Laboratory staff who pipette small samples all day need a 96-well 10 µL pipette tip box: a lidded rack of disposable filter tips, ready to pick up with a single or multichannel pipette. The tips dose 10 µL, but must also serve larger doses from pipettes with the same cone. The filter keeps aerosol out of the pipette.

The user opens the lid, takes tips, and shuts it against dust. Once the box is empty, a full set of 96 tips goes in at once, without tools, and the box is used again. Staff want to see from outside whether tips remain. Filled boxes are sterilised by irradiation. The empty box is wiped with 70% ethanol or autoclaved at 121 °C for 15 minutes.

This is a cheap consumable; cost matters more than appearance.

| Item | Target or limit |
|---|---|
| Yearly volume | 500,000 filled boxes |
| Tip pattern | 8 × 12, pitch 9 ± 0.1 mm |
| Pipette cone | 4.75 mm at its end, widening 0.07 mm per mm; enters 7 mm |
| Liquid room below filter | at least 200 µL |
| Reach | bottom of a tube 40 mm deep, 8 mm mouth |
| Shut box, over everything | at most 140 × 100 × 75 mm |
| Filled mass | at most 140 g |
| Twelve tips mounted at once | 160 N along one row; rack sags under 0.5 mm |
| Tip clearance, lid shut | 2 mm to floor, 1 mm to lid |
| Force to open lid | 3 to 12 N |
| Open lid | rests at 100 to 135°, box stands; survives 3 N on its edge with the base held |
| Release for refilling | at most 10 N per finger |

---

**What the pipette does to the box**

The hard load is not carrying the box but mounting tips. A twelve-channel head pushes 160 N into one row, about 13 N a tip. That force has to reach the bench without passing through the tip's point, and the rack may sag less than 0.5 mm. So each tip hangs from a shoulder, and the rack plate needs supports beneath it.

The second fact is the volume. 500,000 boxes means 48 million tips a year, so everything I make is injection moulded. Polypropylene suits all of it: it is cheap, stands ethanol and 121 °C, bends without cracking in snaps, and is translucent when uncoloured. Irradiation is the catch: it embrittles ordinary grades, so every moulded piece needs a radiation-stabilised one, still to be chosen. The tips take a medical grade. The filter plugs I buy, sintered from porous polyethylene with 25 µm pores.

**The tip sets the heights**

The cone is 4.75 mm at its end and enters 7 mm. A socket 5.2 mm at the rim, narrowing 0.07 mm per mm, measures 4.71 mm there, which gives 0.04 mm of press. Gripping over the full depth would stretch the whole collar and raise the mounting force. I let one band do the sealing, 4.5 mm down, and ease the rest of the socket by 0.06 mm, more than the press. The band grips only over the last 0.04 / 0.07 = 0.57 mm of travel. The wall there is about 0.57 mm thick. I estimate 13 N to mount, to be tested.

The plug, 4.6 × 3.5 mm, sits below the cone in a drafted seat with about 0.09 mm of press, on a 0.3 mm ledge. Seven millimetres of cone, a 2.3 mm gap and the plug give a head 12.8 mm high above the shoulder. Below the plug come a 6 mm barrel and a 39.7 mm cone, down to a 0.5 mm orifice. They hold 68 + 168 = 236 µL. The tip is 58.5 mm long, and 45.7 mm of it is below the shoulder.

The barrel is 5.6 mm and the deck hole 5.8 mm, so something must stand out to carry the tip. A solid ring of 6.6 mm would have to run up to the rim, or it would be an undercut in a straight-pull mould. That would make the wall at the seal 0.86 mm, half as stiff again. Six narrow splines carry the load instead, with ends sloped at 45° to match the deck's countersinks.

**A separate deck, propped from below**

I could mould the 96 holes into the tub, but then a full set of tips could not go in at once. So the deck is its own piece, 117.4 × 78.4 × 9 mm: a 1.8 mm plate with a skirt and 1 mm ribs underneath. Eleven ribs run across and three lengthwise, all between the rows of holes.

If the deck spanned the full 78 mm, it would be too soft. Each cross rib, with the 3.2 mm of plate left between holes, has a second moment of about 100 mm⁴. With 160 / 11 = 14.5 N at mid-span and a modulus of 1,300 MPa, FL³/48EI gives about 1.1 mm. Halving the span divides that by eight, to 0.14 mm. So the base gets two crossed partitions, up to 43 mm above the bench, and eight wall ribs to carry the skirt. The partitions run between tips. The skirt's own bending between wall ribs adds to the sag, most under the outermost rows, and the partitions bend a little where the floor stands clear of the bench, so this stays an estimate.

The tips' shoulders sit 51.7 mm above the bench. Their points are then at 6.0 mm, over a floor at 2.3 mm, and their rims at 64.5 mm.

**Holding the deck without openings in the wall**

Windows in the end walls would hold hooks well, but they shorten the dust's way in under the lid and need side cores. I put a lip inside each end rim. A lip 1 mm deep would need lifters in the mould; at 0.25 mm it strips off the core.

That shallow lip brings its own problem. The deck has 0.26 mm of play to the wall at each end, so a hook moulded flush with the wall could drift clear of its lip. I therefore mould each hook about 0.46 mm further out than the wall lets it sit. As moulded, it presses on the wall wherever the deck lies. Creep in store and the autoclave's heat eat into that; should less than 0.26 mm remain, the deck needs a closer fit.

Each hook is on a tab that springs on a U, 1 mm thick. The tabs rise 5.5 mm above the deck, so thumb and finger pinch them inward and lift the deck with the same grip. Bumpers end the travel about 2.2 mm in from the free shape, at the fingers. I estimate 5 N to free the hooks and 7 N at the bumpers.

**A lid that snaps on once and stays on**

A living hinge would save the pins, but base and lid would lie side by side in one tool, some 125 × 170 mm, and a bare film hinge does not stop the lid at a useful angle. I choose a separate lid with a forked ear at each end, turning on pins moulded on the base.

The pins are 3.6 mm with two flats 2.6 mm apart; the forks' throats are 2.4 mm. Only with the lid 45° open do the flats line up with the throats, so it snaps on with 0.2 mm of interference. Shut, or fully open, the throats face the full 3.6 mm.

Past upright, the lid's rear edge comes to rest on the base's rear wall at 120°. This stop costs no extra piece, but it sits only 7.8 mm below the pin axis, while the thumb lip is 82 mm away. A 3 N push becomes 3 × 82 / 7.8 = 32 N at the stop, and the forks carry it. I estimate they let go at about 11 N on the lip.

At the front, a bead stands 1.5 mm out from the base's rim and enters a window in the lid's wall. It catches about 0.95 mm over two nibs on the sill. A chamfered tongue leads the lid over it, and the bead's sloped underside lets a lift of the thumb lip cam it free. Four ribs in the lid land on the base's rim, with a 5 mm lap against dust.

**What moulding asks**

The base has 1.3 mm walls with 1.5° of draft, the lid 1.4 mm with 1°. Their ribs are 0.8 mm at the free edges. Side cores form the pins, the forks and the latch window. The base's floor is raised 1 mm in the middle, and its sprue is cut away inside that recess, so the box stands flat. Base and lid stay uncoloured, so that the tips show through; the deck is coloured, drawn straight and gated under its rear skirt. The tip's bore narrows all the way so that its core pulls out, and its gate is at the rim, away from the seal.

Assembly: press the filters into the tips; snap the deck into the base; drop in the 96 tips; snap the lid on at 45° and shut it; then wrap and irradiate.

**Check against the brief**

- Volume: all moulded pieces suit it. Cost: not costed.
- Pattern: 8 × 12 at 9 mm nominal; the ±0.1 mm is to be measured on mouldings.
- Cone: met by geometry, with 0.04 mm of press; force and seal to be tested.
- Liquid room: met, 236 µL.
- Dosing 10 µL and keeping aerosol out: neither is shown; both are to be tested on the pipette before the plug and the orifice are fixed.
- Reach: met, 45.7 mm below the shoulder; the rim is 7.3 mm.
- Size: met, 126.6 × 88.3 × 68 mm over pins and thumb lip.
- Mass: met, about 125 g.
- Sag under 160 N: to be tested; the cross ribs alone give 0.14 mm.
- Clearances: met, 3.7 mm to the floor and 2.1 mm to the lid.
- Opening force: about 9 N estimated, to be tested. The box weighs 1.2 N, so its base must be held.
- Open lid: met for angle, 120°. The box stands: about 25 g of lid acts 38 mm behind the rear foot, the other 100 g as far in front of it. The 3 N push is to be tested.
- Release for refilling: 7 N estimated, to be tested.
- Irradiation and autoclaving: to be tested on the stabilised grades, for cracks at the snaps and above all for how much of the tabs' preload survives the heat.

I accept some weak spots. A hard shove on the open lid pulls it off its pins. The lap keeps out dust but not liquid. The filters cannot be autoclaved, so only the empty box and deck may be. The 12.8 mm head is taller than the 8 to 11 mm usual for this cone, so the tips may not fit under the lids of other makers' racks. Polypropylene is brittle in deep cold, so a box from a freezer should warm before its snaps are worked.

design.py (build123d, millimetres) builds the pieces and their assembly, and ends with product, the parts list, where each made piece names the folder of its shop programs. Its other words: bodies: what moves as one, the first standing still; joins: how the copies of a body hold; joints: a tree, each at 0 in the pose drawn; after: joints that move first; holds_by: the pair that keeps a setting, or hand, or load; loose: taken away before the rest moves; flexible: thin and springy; stops: copies that meet at the end of a range; order: each copy with the way it comes from, and how far; show: about six seconds of the product at work; comes_out: pulls right out; bends: pressed aside as the other moves; limbs: a latch, tab or flap that bends as part of its piece; carries: the load of its use; yearly: how many are made in a year; spec: the ratings, loads, sizes and flows of such a product; turn: leaves its place by turning.

FILE: design.py
"""Hinged rack box with 96 filter pipette tips."""
from math import cos, pi, radians, sin, tan
from build123d import *

PITCH, COLUMNS, ROWS = 9, 12, 8                   # pitch 9, for multichannel pipettes
RIB, RIB_DRAFT, RIB_R = 0.8, 0.5, 0.3
STRIP = 0.25                                      # lips and nibs only as deep as strips off a core
FLANK = 65                                        # undersides of lips and bead, in degrees from the wall

# Base
BASE_L, BASE_W, BASE_H = 121, 82, 52              # at the rim
BASE_WALL, BASE_DRAFT, BASE_R, FLOOR_R = 1.3, 1.5, 2, 1.7
HORN_H, HORN_L, HORN_W = 3.5, 9, 5.5              # raised rear corners
PANEL_L, PANEL_W, PANEL_RISE, PANEL_SLOPE = 102, 64, 1, 30
SIDE_RIB_X, END_RIB_Y, RIB_REACH = 5 * PITCH, 3 * PITCH, 5.5
FLOOR_RIB_X, FLOOR_RIB_H = 3 * PITCH, 7
LIP_W, LIP_H, LIP_LAND = 24, 1.5, 0.6             # inside the rim at each end, over the deck's hooks
SPOT_D, SPOT_ANGLE = 3.5, 118                     # where the sprue is cut away under the floor

# Lid
LID_L, LID_W, LID_H = 125.4, 86.8, 21             # at the rim
LID_WALL, LID_DRAFT, LID_R, TOP_R = 1.4, 1, 2, 1.8
LID_LAP, LID_OPEN = 5, 120
LID_SET = 0.2                                     # behind the base's middle when shut
STOP_X, STOP_Y, STOP_OUT = 35.5, -30, 2.5         # ribs that land on the base's rim

# Hinge and latch
PIN_D, PIN_DROP, PIN_PROUD, PIN_PLAY = 3.6, 6, 0.6, 0.3
BOSS_D, PIN_CORE, PIN_CHAMFER = 4.6, 1.2, 0.3
PIN_FLATS, LID_FIT = 2.6, 45                      # the forks pass the pins only with the lid this far open
EAR_W, EAR_H, EAR_R = 11, 11.5, 1.2
THROAT, EAR_MOUTH, EAR_LEAD = 2.4, 4.6, 22        # the fork's throat snaps over the pin's flats
TONGUE_W, TONGUE_H = 17, 7.5
THUMB_OUT, THUMB_T, THUMB_R = 1.5, 1.4, 1
TONGUE_LEAD, TONGUE_RAMP = 1.5, 40                # leads the tongue over the bead
BEAD_W, BEAD, BEAD_H, BEAD_EDGE = 16, 1.5, 0.9, 0.4   # outside the base's front rim
BEAD_PLAY, WINDOW_PLAY = 0.1, 0.5                 # the bead plugs a window in the lid's wall
NIB_X, NIB_W, NIB_H = 7, 2.5, 1.5                 # on the window's sill

# Deck
DECK_L, DECK_W, DECK_H, DECK_CORNER = 117.4, 78.4, 9, 5
DECK_T, SKIRT, DECK_RIB, DECK_DRAFT = 1.8, 1.5, 1, 2
HOLE_D = 5.8                                      # tip hole 200
SEAT_D = 7.2                                      # a 90 degree countersink leads the tip in and centres it
NOTCH_X, NOTCH_W = 54.6, 4 * PITCH - DECK_RIB
TAB_W, TAB_T, TAB_X, TAB_RISE, TAB_R = 26, 1.3, 58.6, 5.5, 1.5
SPRING_T, PINCH = 1, 11                           # the U under each tab, and its swing in degrees
BUMPER_Y = 12                                     # ribs that end a tab's travel
HOOK_W, HOOK_RAMP, HOOK_LAND = 22, 2.7, 0.4
HOOK_PLAY = 0.8                                   # under the lip: the hook rises as the U bends
HOOK_PRESS = 0.4                                  # preload: keeps the hook against the wall, under its lip

# Tip and filter
TIP_L, TIP_HEAD = 58.5, 12.8                      # head: from the shoulder to the rim
MOUTH_D, MOUTH_TAPER, MOUTH_L, FLARE = 5.2, 0.07, 10, 0.5   # tip 200: takes the cone of 2 to 200 microlitre pipettes
SEAL_DEPTH, SEAL_LEAD, RELIEF = 4.5, 0.3, 0.06    # one band seals, the rest is eased off the cone
RIM_D, RIM_H, COLLAR_D, BARREL_D = 7.3, 2.2, 6.1, 5.6
SPLINES, SPLINE_ARC, SHOULDER_D = 6, 12, 6.6      # the thin collar stands on their ends
BARREL_L, ORIFICE, POINT_WALL = 6, 0.5, 0.3
MARKS, MARK_STEP = (10, 50, 100), 0.07            # graduations in microlitres
FILTER_D, FILTER_L, FILTER_EDGE = 4.6, 3.5, 0.3
FILTER_LEAD, FILTER_LEDGE = 0.1, 0.3

# Worked out
DECK_Z = BASE_H - DECK_H
SEAT_Z = BASE_H - (SEAT_D - SHOULDER_D) / 2
SHUT_Z = BASE_H - LID_LAP
EAR_Y = LID_W / 2 - EAR_W / 2
PIN_Y, PIN_Z = EAR_Y + LID_SET, SHUT_Z - PIN_DROP
HOOK_Z = DECK_H - LIP_H - HOOK_PLAY
HOOK_X = BASE_L / 2 - BASE_WALL + HOOK_PRESS
NIB_Y = LID_WALL - LID_W / 2 + STRIP
SILL_Z = LID_LAP - BEAD_H - BEAD_PLAY - (NIB_Y + LID_SET + BASE_W / 2 + BEAD) / tan(radians(FLANK))
SPOT_DEPTH = SPOT_D / 2 / tan(radians(SPOT_ANGLE / 2))
HOLES = [(PITCH * (c - (COLUMNS - 1) / 2), PITCH * (r - (ROWS - 1) / 2))
         for r in range(ROWS) for c in range(COLUMNS)]


def lean(height, degrees):
    return height * tan(radians(degrees))


def inset(z):
    """How far the base's walls stand inside its rim at height z."""
    return lean(BASE_H - z, BASE_DRAFT)


def facing_down(z):
    return Plane((0, 0, z), x_dir=(1, 0, 0), z_dir=(0, 0, -1))


def base_form(wall=0):
    """The drafted block of the base, up to the top of its horns, less a wall."""
    top = BASE_H + HORN_H
    with BuildPart() as form:
        with BuildSketch(facing_down(top)):
            Rectangle(BASE_L - 2 * (inset(top) + wall), BASE_W - 2 * (inset(top) + wall))
        extrude(amount=top - wall, taper=BASE_DRAFT)
        fillet(form.edges().group_by(Axis.Z)[1], BASE_R - wall)
        fillet(form.edges().group_by(Axis.Z)[0], FLOOR_R - wall)
    return form.part


def lid_form(wall=0):
    """The drafted block of the lid, down to the ends of its ears, less a wall."""
    grow = lean(EAR_H, LID_DRAFT) - wall
    with BuildPart() as form:
        with BuildSketch(Plane.XY.offset(-EAR_H)):
            Rectangle(LID_L + 2 * grow, LID_W + 2 * grow)
        extrude(amount=EAR_H + LID_H - wall, taper=LID_DRAFT)
        fillet(form.edges().group_by(Axis.Z)[1], LID_R - wall)
        fillet(form.edges().group_by(Axis.Z)[-1], TOP_R - wall)
    return form.part


def deck_notches():
    """The room for a spring tab at each end of the deck."""
    flare = 2 * lean(DECK_H, RIB_DRAFT)
    with BuildPart() as notches:
        with BuildSketch(facing_down(DECK_H)):
            with GridLocations(2 * NOTCH_X + PITCH, 0, 2, 1):
                Rectangle(PITCH + flare, NOTCH_W + flare)
        extrude(amount=DECK_H, taper=RIB_DRAFT)
    return notches.part


def make_base():
    room = base_form(BASE_WALL)
    with BuildPart() as base:
        add(base_form())
        add(room, mode=Mode.SUBTRACT)
        # Rim, with a horn left at each rear corner
        with BuildSketch(Plane.YZ):
            foot, top = BASE_W / 2 - HORN_L, BASE_H + HORN_H
            Polygon((-BASE_W, BASE_H), (foot, BASE_H), (foot + HORN_H, top), (-BASE_W, top), align=None)
        extrude(amount=BASE_L, both=True, mode=Mode.SUBTRACT)
        with BuildSketch(facing_down(top)):
            Rectangle(BASE_L - 2 * HORN_W, 2 * BASE_W)
        extrude(amount=HORN_H, taper=BASE_DRAFT, mode=Mode.SUBTRACT)
        # Raised floor panel, which keeps the gate's scar off the bench
        with BuildSketch(Plane.XY.offset(BASE_WALL)):
            RectangleRounded(PANEL_L + 2 * BASE_WALL, PANEL_W + 2 * BASE_WALL, BASE_R + BASE_WALL)
        extrude(amount=PANEL_RISE, taper=PANEL_SLOPE)
        with BuildSketch():
            RectangleRounded(PANEL_L, PANEL_W, BASE_R)
        extrude(amount=PANEL_RISE, taper=PANEL_SLOPE, mode=Mode.SUBTRACT)
        with BuildPart() as ribs:
            root = RIB + 2 * lean(DECK_Z, RIB_DRAFT)
            with BuildSketch():
                Rectangle(BASE_L, root)
                Rectangle(root, BASE_W)
                with GridLocations(2 * SIDE_RIB_X, BASE_W - RIB_REACH, 2, 2):
                    Rectangle(root, RIB_REACH)
                with GridLocations(BASE_L - RIB_REACH, 2 * END_RIB_Y, 2, 2):
                    Rectangle(RIB_REACH, root)
            extrude(amount=DECK_Z, taper=RIB_DRAFT)
            with BuildSketch():
                with GridLocations(2 * FLOOR_RIB_X, 0, 2, 1):
                    Rectangle(RIB + 2 * lean(FLOOR_RIB_H, RIB_DRAFT), BASE_W)
            extrude(amount=FLOOR_RIB_H, taper=RIB_DRAFT)
            add(room, mode=Mode.INTERSECT)
            with BuildSketch():
                RectangleRounded(PANEL_L, PANEL_W, BASE_R)
            extrude(amount=PANEL_RISE, mode=Mode.SUBTRACT)
        # On each end wall a cored pivot pin with two flats, and a lip for the deck's hook
        with BuildPart() as ends:
            inside = BASE_L / 2 - BASE_WALL
            with BuildSketch(Plane.YZ.offset(inside)):
                with Locations((PIN_Y, PIN_Z)):
                    Circle(PIN_D / 2)
                    Rectangle(PIN_FLATS, 2 * PIN_D, rotation=-LID_FIT, mode=Mode.INTERSECT)
            extrude(amount=LID_L / 2 + PIN_PROUD - inside)
            chamfer(ends.edges().group_by(Axis.X)[-1], PIN_CHAMFER)
            with BuildSketch(Plane.YZ.offset(inside)):
                with Locations((PIN_Y, PIN_Z)):
                    Circle(BOSS_D / 2)
            extrude(amount=LID_L / 2 - LID_WALL - PIN_PLAY - inside)
            with BuildSketch(Plane.YZ.offset(BASE_L / 2 - inset(PIN_Z))):
                with Locations((PIN_Y, PIN_Z)):
                    Circle(PIN_CORE / 2)
            extrude(amount=LID_L, mode=Mode.SUBTRACT)
            with BuildSketch(Plane.XZ):
                under = BASE_H - LIP_H
                crest = inside - inset(under) - STRIP
                Polygon((inside, BASE_H), (crest, under + LIP_LAND), (crest, under),
                        (inside, under - (inside - crest) / lean(1, FLANK)), align=None)
            extrude(amount=LIP_W / 2, both=True)
            mirror(about=Plane.YZ)
        # Bead that latches the lid
        with BuildSketch(Plane.YZ):
            root, crest = (BASE_WALL - BASE_W) / 2, -BASE_W / 2 - BEAD
            Polygon((root, BASE_H - BEAD_H - (root - crest) / lean(1, FLANK)), (root, BASE_H),
                    (crest + BEAD_EDGE, BASE_H), (crest, BASE_H - BEAD_EDGE), (crest, BASE_H - BEAD_H), align=None)
        extrude(amount=BEAD_W / 2, both=True)
        # Gate spot
        with Locations((0, 0, PANEL_RISE)):
            Cone(SPOT_D / 2, 0, SPOT_DEPTH, align=(Align.CENTER, Align.CENTER, Align.MIN), mode=Mode.SUBTRACT)
    return base.part


def make_lid():
    room = lid_form(LID_WALL)
    with BuildPart() as lid:
        # What stays of the drafted shell: all above the rim, two forked ears and the tongue
        with BuildSketch(Plane.YZ.offset(LID_L / 2 - LID_WALL)) as fork:
            with Locations((EAR_Y, 0)):
                Rectangle(EAR_W, EAR_H, align=(Align.CENTER, Align.MAX))
            with Locations((EAR_Y, -PIN_DROP)):
                Circle((PIN_D + PIN_PLAY) / 2, mode=Mode.SUBTRACT)
                Rectangle(THROAT, EAR_H, align=(Align.CENTER, Align.MAX), mode=Mode.SUBTRACT)
            with Locations((EAR_Y, -EAR_H)):
                Trapezoid(EAR_MOUTH, PIN_D, 90 - EAR_LEAD, align=(Align.CENTER, Align.MIN), mode=Mode.SUBTRACT)
            fillet(fork.vertices().group_by(Axis.Y)[0], EAR_R)
        extrude(amount=2 * LID_WALL)
        mirror(about=Plane.YZ)
        with BuildSketch(Plane.XZ):
            Rectangle(TONGUE_W, TONGUE_H, align=(Align.CENTER, Align.MAX))
        extrude(amount=LID_W)
        Box(2 * LID_L, 2 * LID_W, LID_H, align=(Align.CENTER, Align.CENTER, Align.MIN))
        add(lid_form(), mode=Mode.INTERSECT)
        add(room, mode=Mode.SUBTRACT)
        # Thumb lip at the tongue's end
        with BuildSketch(Plane.XY.offset(-TONGUE_H)):
            with Locations((0, -LID_W / 2)):
                Rectangle(TONGUE_W, THUMB_OUT, align=(Align.CENTER, Align.MAX))
        extrude(amount=THUMB_T)
        fillet(lid.edges().filter_by(Axis.Z).group_by(Axis.Y)[0], THUMB_R)
        # Lead-in at the tongue's end, window for the base's bead, and two nibs on its sill
        inner = LID_WALL - LID_W / 2
        with BuildSketch(Plane.YZ):
            lead = inner - lean(TONGUE_H, LID_DRAFT) - TONGUE_LEAD
            Polygon((lead, -TONGUE_H), (inner, -TONGUE_H), (inner, (inner - lead) / lean(1, TONGUE_RAMP) - TONGUE_H),
                    align=None)
        extrude(amount=TONGUE_W / 2, both=True, mode=Mode.SUBTRACT)
        with Locations((0, -LID_W / 2, SILL_Z)):
            Box(BEAD_W + 2 * WINDOW_PLAY, 4 * LID_WALL, LID_LAP + BEAD_PLAY - SILL_Z,
                align=(Align.CENTER, Align.CENTER, Align.MIN), mode=Mode.SUBTRACT)
        with BuildSketch(Plane.YZ.offset(NIB_X)):
            Polygon((inner, SILL_Z - NIB_H), (NIB_Y, SILL_Z - NIB_H / 2), (NIB_Y, SILL_Z), (inner, SILL_Z), align=None)
        mirror(extrude(amount=NIB_W / 2, both=True), about=Plane.YZ)
        # Four ribs that land on the base's rim
        with BuildPart():
            reach = 2 * (LID_WALL + STOP_OUT)
            with BuildSketch(facing_down(LID_H)):
                root = RIB + 2 * lean(LID_H - LID_LAP, RIB_DRAFT)
                with Locations((-STOP_X, LID_W / 2), (STOP_X, LID_W / 2)):
                    Rectangle(root, reach)
                with Locations((-LID_L / 2, -STOP_Y), (LID_L / 2, -STOP_Y)):
                    Rectangle(reach, root)
            extrude(amount=LID_H - LID_LAP, taper=RIB_DRAFT)
            add(room, mode=Mode.INTERSECT)
    return lid.part


def make_deck():
    under, top = DECK_H - DECK_T, DECK_H + TAB_RISE
    with BuildPart() as deck:
        with BuildSketch() as plan:
            Rectangle(DECK_L, DECK_W)
            chamfer(plan.vertices(), DECK_CORNER)
        extrude(amount=DECK_H, taper=DECK_DRAFT)
        # Pockets between the skirt and the ribs
        with BuildPart(mode=Mode.SUBTRACT) as pockets:
            with BuildSketch():
                offset(plan.sketch, -SKIRT, kind=Kind.INTERSECTION)
                with GridLocations(PITCH, 0, COLUMNS - 1, 1):
                    Rectangle(DECK_RIB, DECK_W, mode=Mode.SUBTRACT)
                with GridLocations(0, 2 * PITCH, 1, ROWS // 2 - 1):
                    Rectangle(DECK_L, DECK_RIB, mode=Mode.SUBTRACT)
            extrude(amount=under, taper=RIB_DRAFT)
            fillet(pockets.edges().group_by(Axis.Z)[-1], RIB_R)
        add(deck_notches(), mode=Mode.SUBTRACT)
        # U-shaped spring tabs with their hooks and bumpers
        with BuildPart() as tabs:
            slope, knee = lean(DECK_H, RIB_DRAFT), HOOK_Z - HOOK_RAMP
            back = TAB_X - TAB_T
            with BuildSketch(Plane.XZ) as bend:
                Polygon((NOTCH_X - SPRING_T, 0), (back + SPRING_T - 2 * slope, 0), (back + SPRING_T - slope, knee),
                        (TAB_X, knee + TAB_T), (TAB_X - slope, top), (back + slope, top), (back - slope, SPRING_T),
                        (NOTCH_X - lean(SPRING_T, RIB_DRAFT), SPRING_T), (NOTCH_X - slope, DECK_H),
                        (NOTCH_X - SPRING_T - slope, DECK_H), align=None)
                fillet(bend.vertices().group_by(Axis.Y)[1], SPRING_T / 2)
            extrude(amount=TAB_W, both=True)
            with BuildSketch(Plane.YZ) as face:
                with Locations((0, knee)):
                    Trapezoid(TAB_W, top - knee, 90 - RIB_DRAFT, align=(Align.CENTER, Align.MIN))
                    # The U is as wide as the hook
                    Trapezoid(HOOK_W, knee, 90 - RIB_DRAFT, rotation=180, align=(Align.CENTER, Align.MIN))
                fillet(face.vertices().group_by(Axis.Y)[-1], TAB_R)
            extrude(amount=DECK_L, mode=Mode.INTERSECT)
            with BuildSketch(Plane.XZ):
                Polygon((back + SPRING_T - slope, knee), (HOOK_X, HOOK_Z - HOOK_LAND), (HOOK_X, HOOK_Z),
                        (TAB_X - TAB_T / 2, HOOK_Z), align=None)
            extrude(amount=HOOK_W / 2, both=True)
            with BuildSketch(Plane.XY.offset(knee)):
                with Locations((NOTCH_X - SPRING_T / 2, 0)), GridLocations(0, 2 * BUMPER_Y, 1, 2):
                    reach = back - lean(DECK_H - SPRING_T, PINCH) - NOTCH_X
                    Rectangle(reach + SPRING_T / 2, DECK_RIB, align=(Align.MIN, Align.CENTER))
            extrude(amount=DECK_H - knee, taper=RIB_DRAFT)
            mirror(about=Plane.YZ)
        with Locations(*[(x, y, DECK_H) for x, y in HOLES]):
            CounterSinkHole(HOLE_D / 2, SEAT_D / 2, DECK_T, 90)
    return deck.part


def socket(depth, eased=0):
    """(radius, z) on the standard taper, at a depth under the rim."""
    return (MOUTH_D - MOUTH_TAPER * depth + eased) / 2, TIP_HEAD - depth


def tip_bore():
    """(radius, z) of the bore, which narrows all the way: flare, sealing band, filter seat, ledge, barrel and cone."""
    run_out = RELIEF / (MOUTH_TAPER - 2 * lean(1, RIB_DRAFT))
    seat = socket(MOUTH_L)[0] - lean(TIP_HEAD - MOUTH_L, RIB_DRAFT)
    return [(MOUTH_D / 2 + FLARE, TIP_HEAD), socket(FLARE, RELIEF), socket(SEAL_DEPTH - SEAL_LEAD, RELIEF),
            socket(SEAL_DEPTH), socket(SEAL_DEPTH + run_out, RELIEF), socket(MOUTH_L - run_out, RELIEF),
            socket(MOUTH_L), (seat, 0), (seat - FILTER_LEDGE, 0),
            (seat - FILTER_LEDGE - lean(BARREL_L, RIB_DRAFT), -BARREL_L), (ORIFICE / 2, TIP_HEAD - TIP_L)]


def make_tip():
    (r1, z1), (r0, z0) = tip_bore()[-2:]
    slope = (r1 - r0) / (z1 - z0)
    outside = [(r0 + POINT_WALL, z0)]
    for n, volume in enumerate(MARKS):            # the wall steps out at each graduation
        r = (r0 ** 3 + 3 * volume * slope / pi) ** (1 / 3)
        outside += [(r + POINT_WALL + step * MARK_STEP, z0 + (r - r0) / slope) for step in (n, n + 1)]
    band = TIP_HEAD - RIM_H
    outside += [(BARREL_D / 2, 0), (COLLAR_D / 2, band - 2 * FLARE),
                (RIM_D / 2 - lean(RIM_H, RIB_DRAFT), band), (RIM_D / 2, TIP_HEAD)]
    with BuildPart() as tip:
        with BuildSketch(Plane.XZ):
            Polygon(*outside, *tip_bore(), align=None)
        revolve(axis=Axis.Z)
        # Splines, whose ends slope as the deck's countersinks do
        with BuildSketch(Plane.XZ):
            root = (BARREL_D - POINT_WALL) / 2
            Polygon((root, root - SHOULDER_D / 2), (SHOULDER_D / 2, 0), (SHOULDER_D / 2 + lean(band, RIB_DRAFT), band),
                    (root, band), align=None)
        spline = revolve(axis=Axis.Z, revolution_arc=SPLINE_ARC, mode=Mode.PRIVATE)
        with PolarLocations(0, SPLINES):
            add(spline)
    return tip.part


def make_filter():
    """Porous medium, bought from a sintering works."""
    with BuildPart() as plug:
        Cone(FILTER_D / 2 - lean(FILTER_L, RIB_DRAFT), FILTER_D / 2, FILTER_L,
             align=(Align.CENTER, Align.CENTER, Align.MIN))
        chamfer(plug.edges().sort_by(Axis.Z)[0], FILTER_LEAD)
        fillet(plug.edges().sort_by(Axis.Z)[-1], FILTER_EDGE)
    return plug.part


LID_PLACE = Location((0, PIN_Y, PIN_Z), (-LID_OPEN, 0, 0)) * Location((0, -EAR_Y, PIN_DROP))

if __name__ == "__main__":
    tip, plug = make_tip(), make_filter()
    assembly = Compound(children=[
        Location((0, 0, 0)) * make_base(),  # Base-1
        Location((0, 0, DECK_Z)) * make_deck(),  # Deck-1
        LID_PLACE * make_lid(),  # Lid-1
        *[Location((x, y, SEAT_Z)) * tip for x, y in HOLES],  # Tip
        *[Location((x, y, SEAT_Z)) * plug for x, y in HOLES],  # Filter
    ])

TIPS = [f"Tip-{n + 1}" for n in range(len(HOLES))]
FILTERS = [f"Filter-{n + 1}" for n in range(len(HOLES))]
UP = [0, 0, 1]
THUMB = [round(v, 1) for v in (LID_PLACE * Location((0, -LID_W / 2 - THUMB_OUT / 2, -TONGUE_H))).position]
RIM = [*HOLES[0], SEAT_Z + TIP_HEAD]
TAB = [TAB_X, 0, BASE_H + TAB_RISE - 2]


def tab_limb(name, side):
    x0, x1 = sorted((side * (TAB_X - TAB_T - SPRING_T / 2), side * BASE_L / 2))
    return {"name": name, "of": "Deck-1", "range": [0, PINCH], "axis": [0, -side, 0],
            "box": [[x0, -NOTCH_W / 2 + 1, SPRING_T + 0.1], [x1, NOTCH_W / 2 - 1, DECK_H + TAB_RISE + 1]],
            "at": [side * (TAB_X - TAB_T + SPRING_T / 2), 0, DECK_Z + SPRING_T]}


product = {
    "name": "Rack box with 96 filter pipette tips",
    "yearly": 500000,
    "pieces": {
        "Base": {"folder": "base", "material": "PP", "finish": "frosted clear plastic"},
        "Lid": {"folder": "lid", "material": "PP", "finish": "frosted clear plastic", "flexible": True},
        "Deck": {"folder": "deck", "material": "PP", "finish": "#9c2a96 plastic"},
        "Tip": {"folder": "tip", "material": "PP medical", "finish": "clear"},
        "Filter": {"bought": "porous sintered PE filter plug 4.6 x 3.5, 25 um pores", "material": "UHMW-PE",
                   "finish": "white plastic", "grams": 0.035},
    },
    "bodies": {"base": ["Base-1"], "lid": ["Lid-1"], "deck": ["Deck-1", *TIPS[1:], *FILTERS[1:]],
               "tip": [TIPS[0], FILTERS[0]]},
    "joins": [*[[f, t, "press"] for f, t in zip(FILTERS, TIPS)], *[[t, "Deck-1", "rests"] for t in TIPS[1:]]],
    "joints": [
        # The bead holds the lid shut; open, its weight keeps it against the rear wall
        {"name": "lid", "type": "hinge", "on": "base", "moves": "lid", "at": [0, PIN_Y, PIN_Z],
         "axis": [1, 0, 0], "range": [0, LID_OPEN], "holds_by": ["Lid-1", "Base-1"]},
        # The hooks hold the seated deck; once they are freed, the hand carries it
        {"name": "deck", "type": "slide", "on": "base", "moves": "deck", "at": [0, 0, DECK_Z], "axis": UP,
         "range": [0, 60], "comes_out": True, "after": {"right tab": PINCH, "left tab": PINCH},
         "holds_by": "hand"},
        {"name": "tip", "type": "slide", "on": "deck", "moves": "tip", "at": [*HOLES[0], SEAT_Z], "axis": UP,
         "range": [0, 60], "loose": True},
    ],
    "limbs": [tab_limb("right tab", 1), tab_limb("left tab", -1)],
    "stops": [{"joint": "lid", "at": 0, "between": ["Lid-1", "Base-1"]},
              {"joint": "lid", "at": LID_OPEN, "between": ["Lid-1", "Base-1"]},
              {"joint": "deck", "at": 0, "between": ["Deck-1", "Base-1"]}],
    "bends": [["Lid-1", "Base-1"]],
    "order": [
        {"put": ["Base-1"]},
        {"put": ["Deck-1"], "from": UP, "travel": 20},
        {"group": "tips", "steps": [{"put": TIPS}, {"put": FILTERS, "from": UP, "travel": 20}]},
        {"put": ["@tips"], "from": UP, "travel": 60},
        # At the open stop and when shut, the forks' throats face the pins' full diameter
        {"put": ["Lid-1"], "turn": {"at": [0, PIN_Y, PIN_Z], "axis": [1, 0, 0], "angle": LID_OPEN - LID_FIT},
         "from": [0, sin(radians(LID_FIT)), cos(radians(LID_FIT))], "travel": 40},
    ],
    "show": [{"move": {"lid": LID_OPEN}, "seconds": 1.5}, {"move": {"lid": 0}, "seconds": 1.5},
             {"move": {"tip": 60}, "seconds": 1.5}, {"move": {"tip": 0}, "seconds": 1.5}],
    "carries": [{"on": ["Deck-1"], "newtons": 160}],  # twelve tips seated at once
    "spec": {
        "mates": [["Tip-1", "tip 200"], ["Deck-1", "tip hole 200"], ["Tip-1", "pitch 9"]],
        # The range is that of the filled box in store; without its tips it may be autoclaved
        "wetted": ["Tip-1"], "meets": ["water", "ethanol"], "range_c": [-80, 80],
        "grams": 125,
        "flows": [{"of": "water", "in": [*HOLES[0], SEAT_Z + TIP_HEAD - TIP_L + 1],
                   "out": [*HOLES[0], SEAT_Z - 1], "bore": ORIFICE}],
        "acts": [
            {"act": "open lid", "joint": "lid", "from": LID_OPEN, "to": 0, "grip": "Lid-1", "at": THUMB,
             "hold": "Base-1", "by": [["Lid-1", "Base-1"]], "source": "worked",
             "curve": [[120, 0.1], [119.5, 9], [119.3, 0.9], [113, 0.5], [112.7, -1], [111.5, 0.1], [59, 0],
                       [0, -0.1]]},
            {"act": "tip on", "mate": "tip cone 200", "from": 0, "to": 7, "grip": "Tip-1", "at": RIM,
             "hold": "Base-1", "by": ["friction on the pipette's cone"], "source": "worked",
             "curve": [[0, 0], [6.43, 0], [7, 13]]},
            {"act": "lift tip out", "joint": "tip", "from": 0, "to": 60, "grip": "Tip-1", "at": RIM,
             "hold": "Base-1", "by": [], "source": "worked", "curve": [[0, 0.004], [60, 0.004]]},
            {"act": "close lid", "joint": "lid", "from": 0, "to": LID_OPEN, "grip": "Lid-1", "at": THUMB,
             "hold": "Base-1", "by": [["Lid-1", "Base-1"]], "source": "worked",
             "curve": [[0, 0.1], [59, 0], [111.5, -0.1], [112.7, 3], [113, 0.3], [118.2, 0.6], [118.7, 2],
                       [118.8, 0.7], [119.4, 0.7], [119.5, -3], [120, 0]]},
            {"act": "tip eject", "mate": "tip cone 200", "from": 0, "to": 4, "grip": "Tip-1", "at": RIM,
             "by": ["friction on the pipette's cone"], "source": "worked",
             "curve": [[0, 0], [0.02, 9], [0.59, 0], [4, 0]]},
            {"act": "pinch tab", "joint": "right tab", "from": 0, "to": PINCH, "grip": "Deck-1", "at": TAB,
             "hold": "Base-1", "by": ["right tab"], "source": "worked", "curve": [[0, 0], [PINCH, 7]]},
            {"act": "lift deck out", "joint": "deck", "from": 0, "to": 60, "grip": "Deck-1", "at": TAB,
             "hold": "Base-1", "by": [], "source": "worked", "curve": [[0, 0.55], [60, 0.55]]},
            {"act": "lower deck in, tabs pinched", "joint": "deck", "from": 60, "to": 0, "grip": "Deck-1", "at": TAB,
             "hold": "Base-1", "by": [], "source": "worked", "curve": [[60, -0.55], [0, -0.55]]},
        ],
    },
}
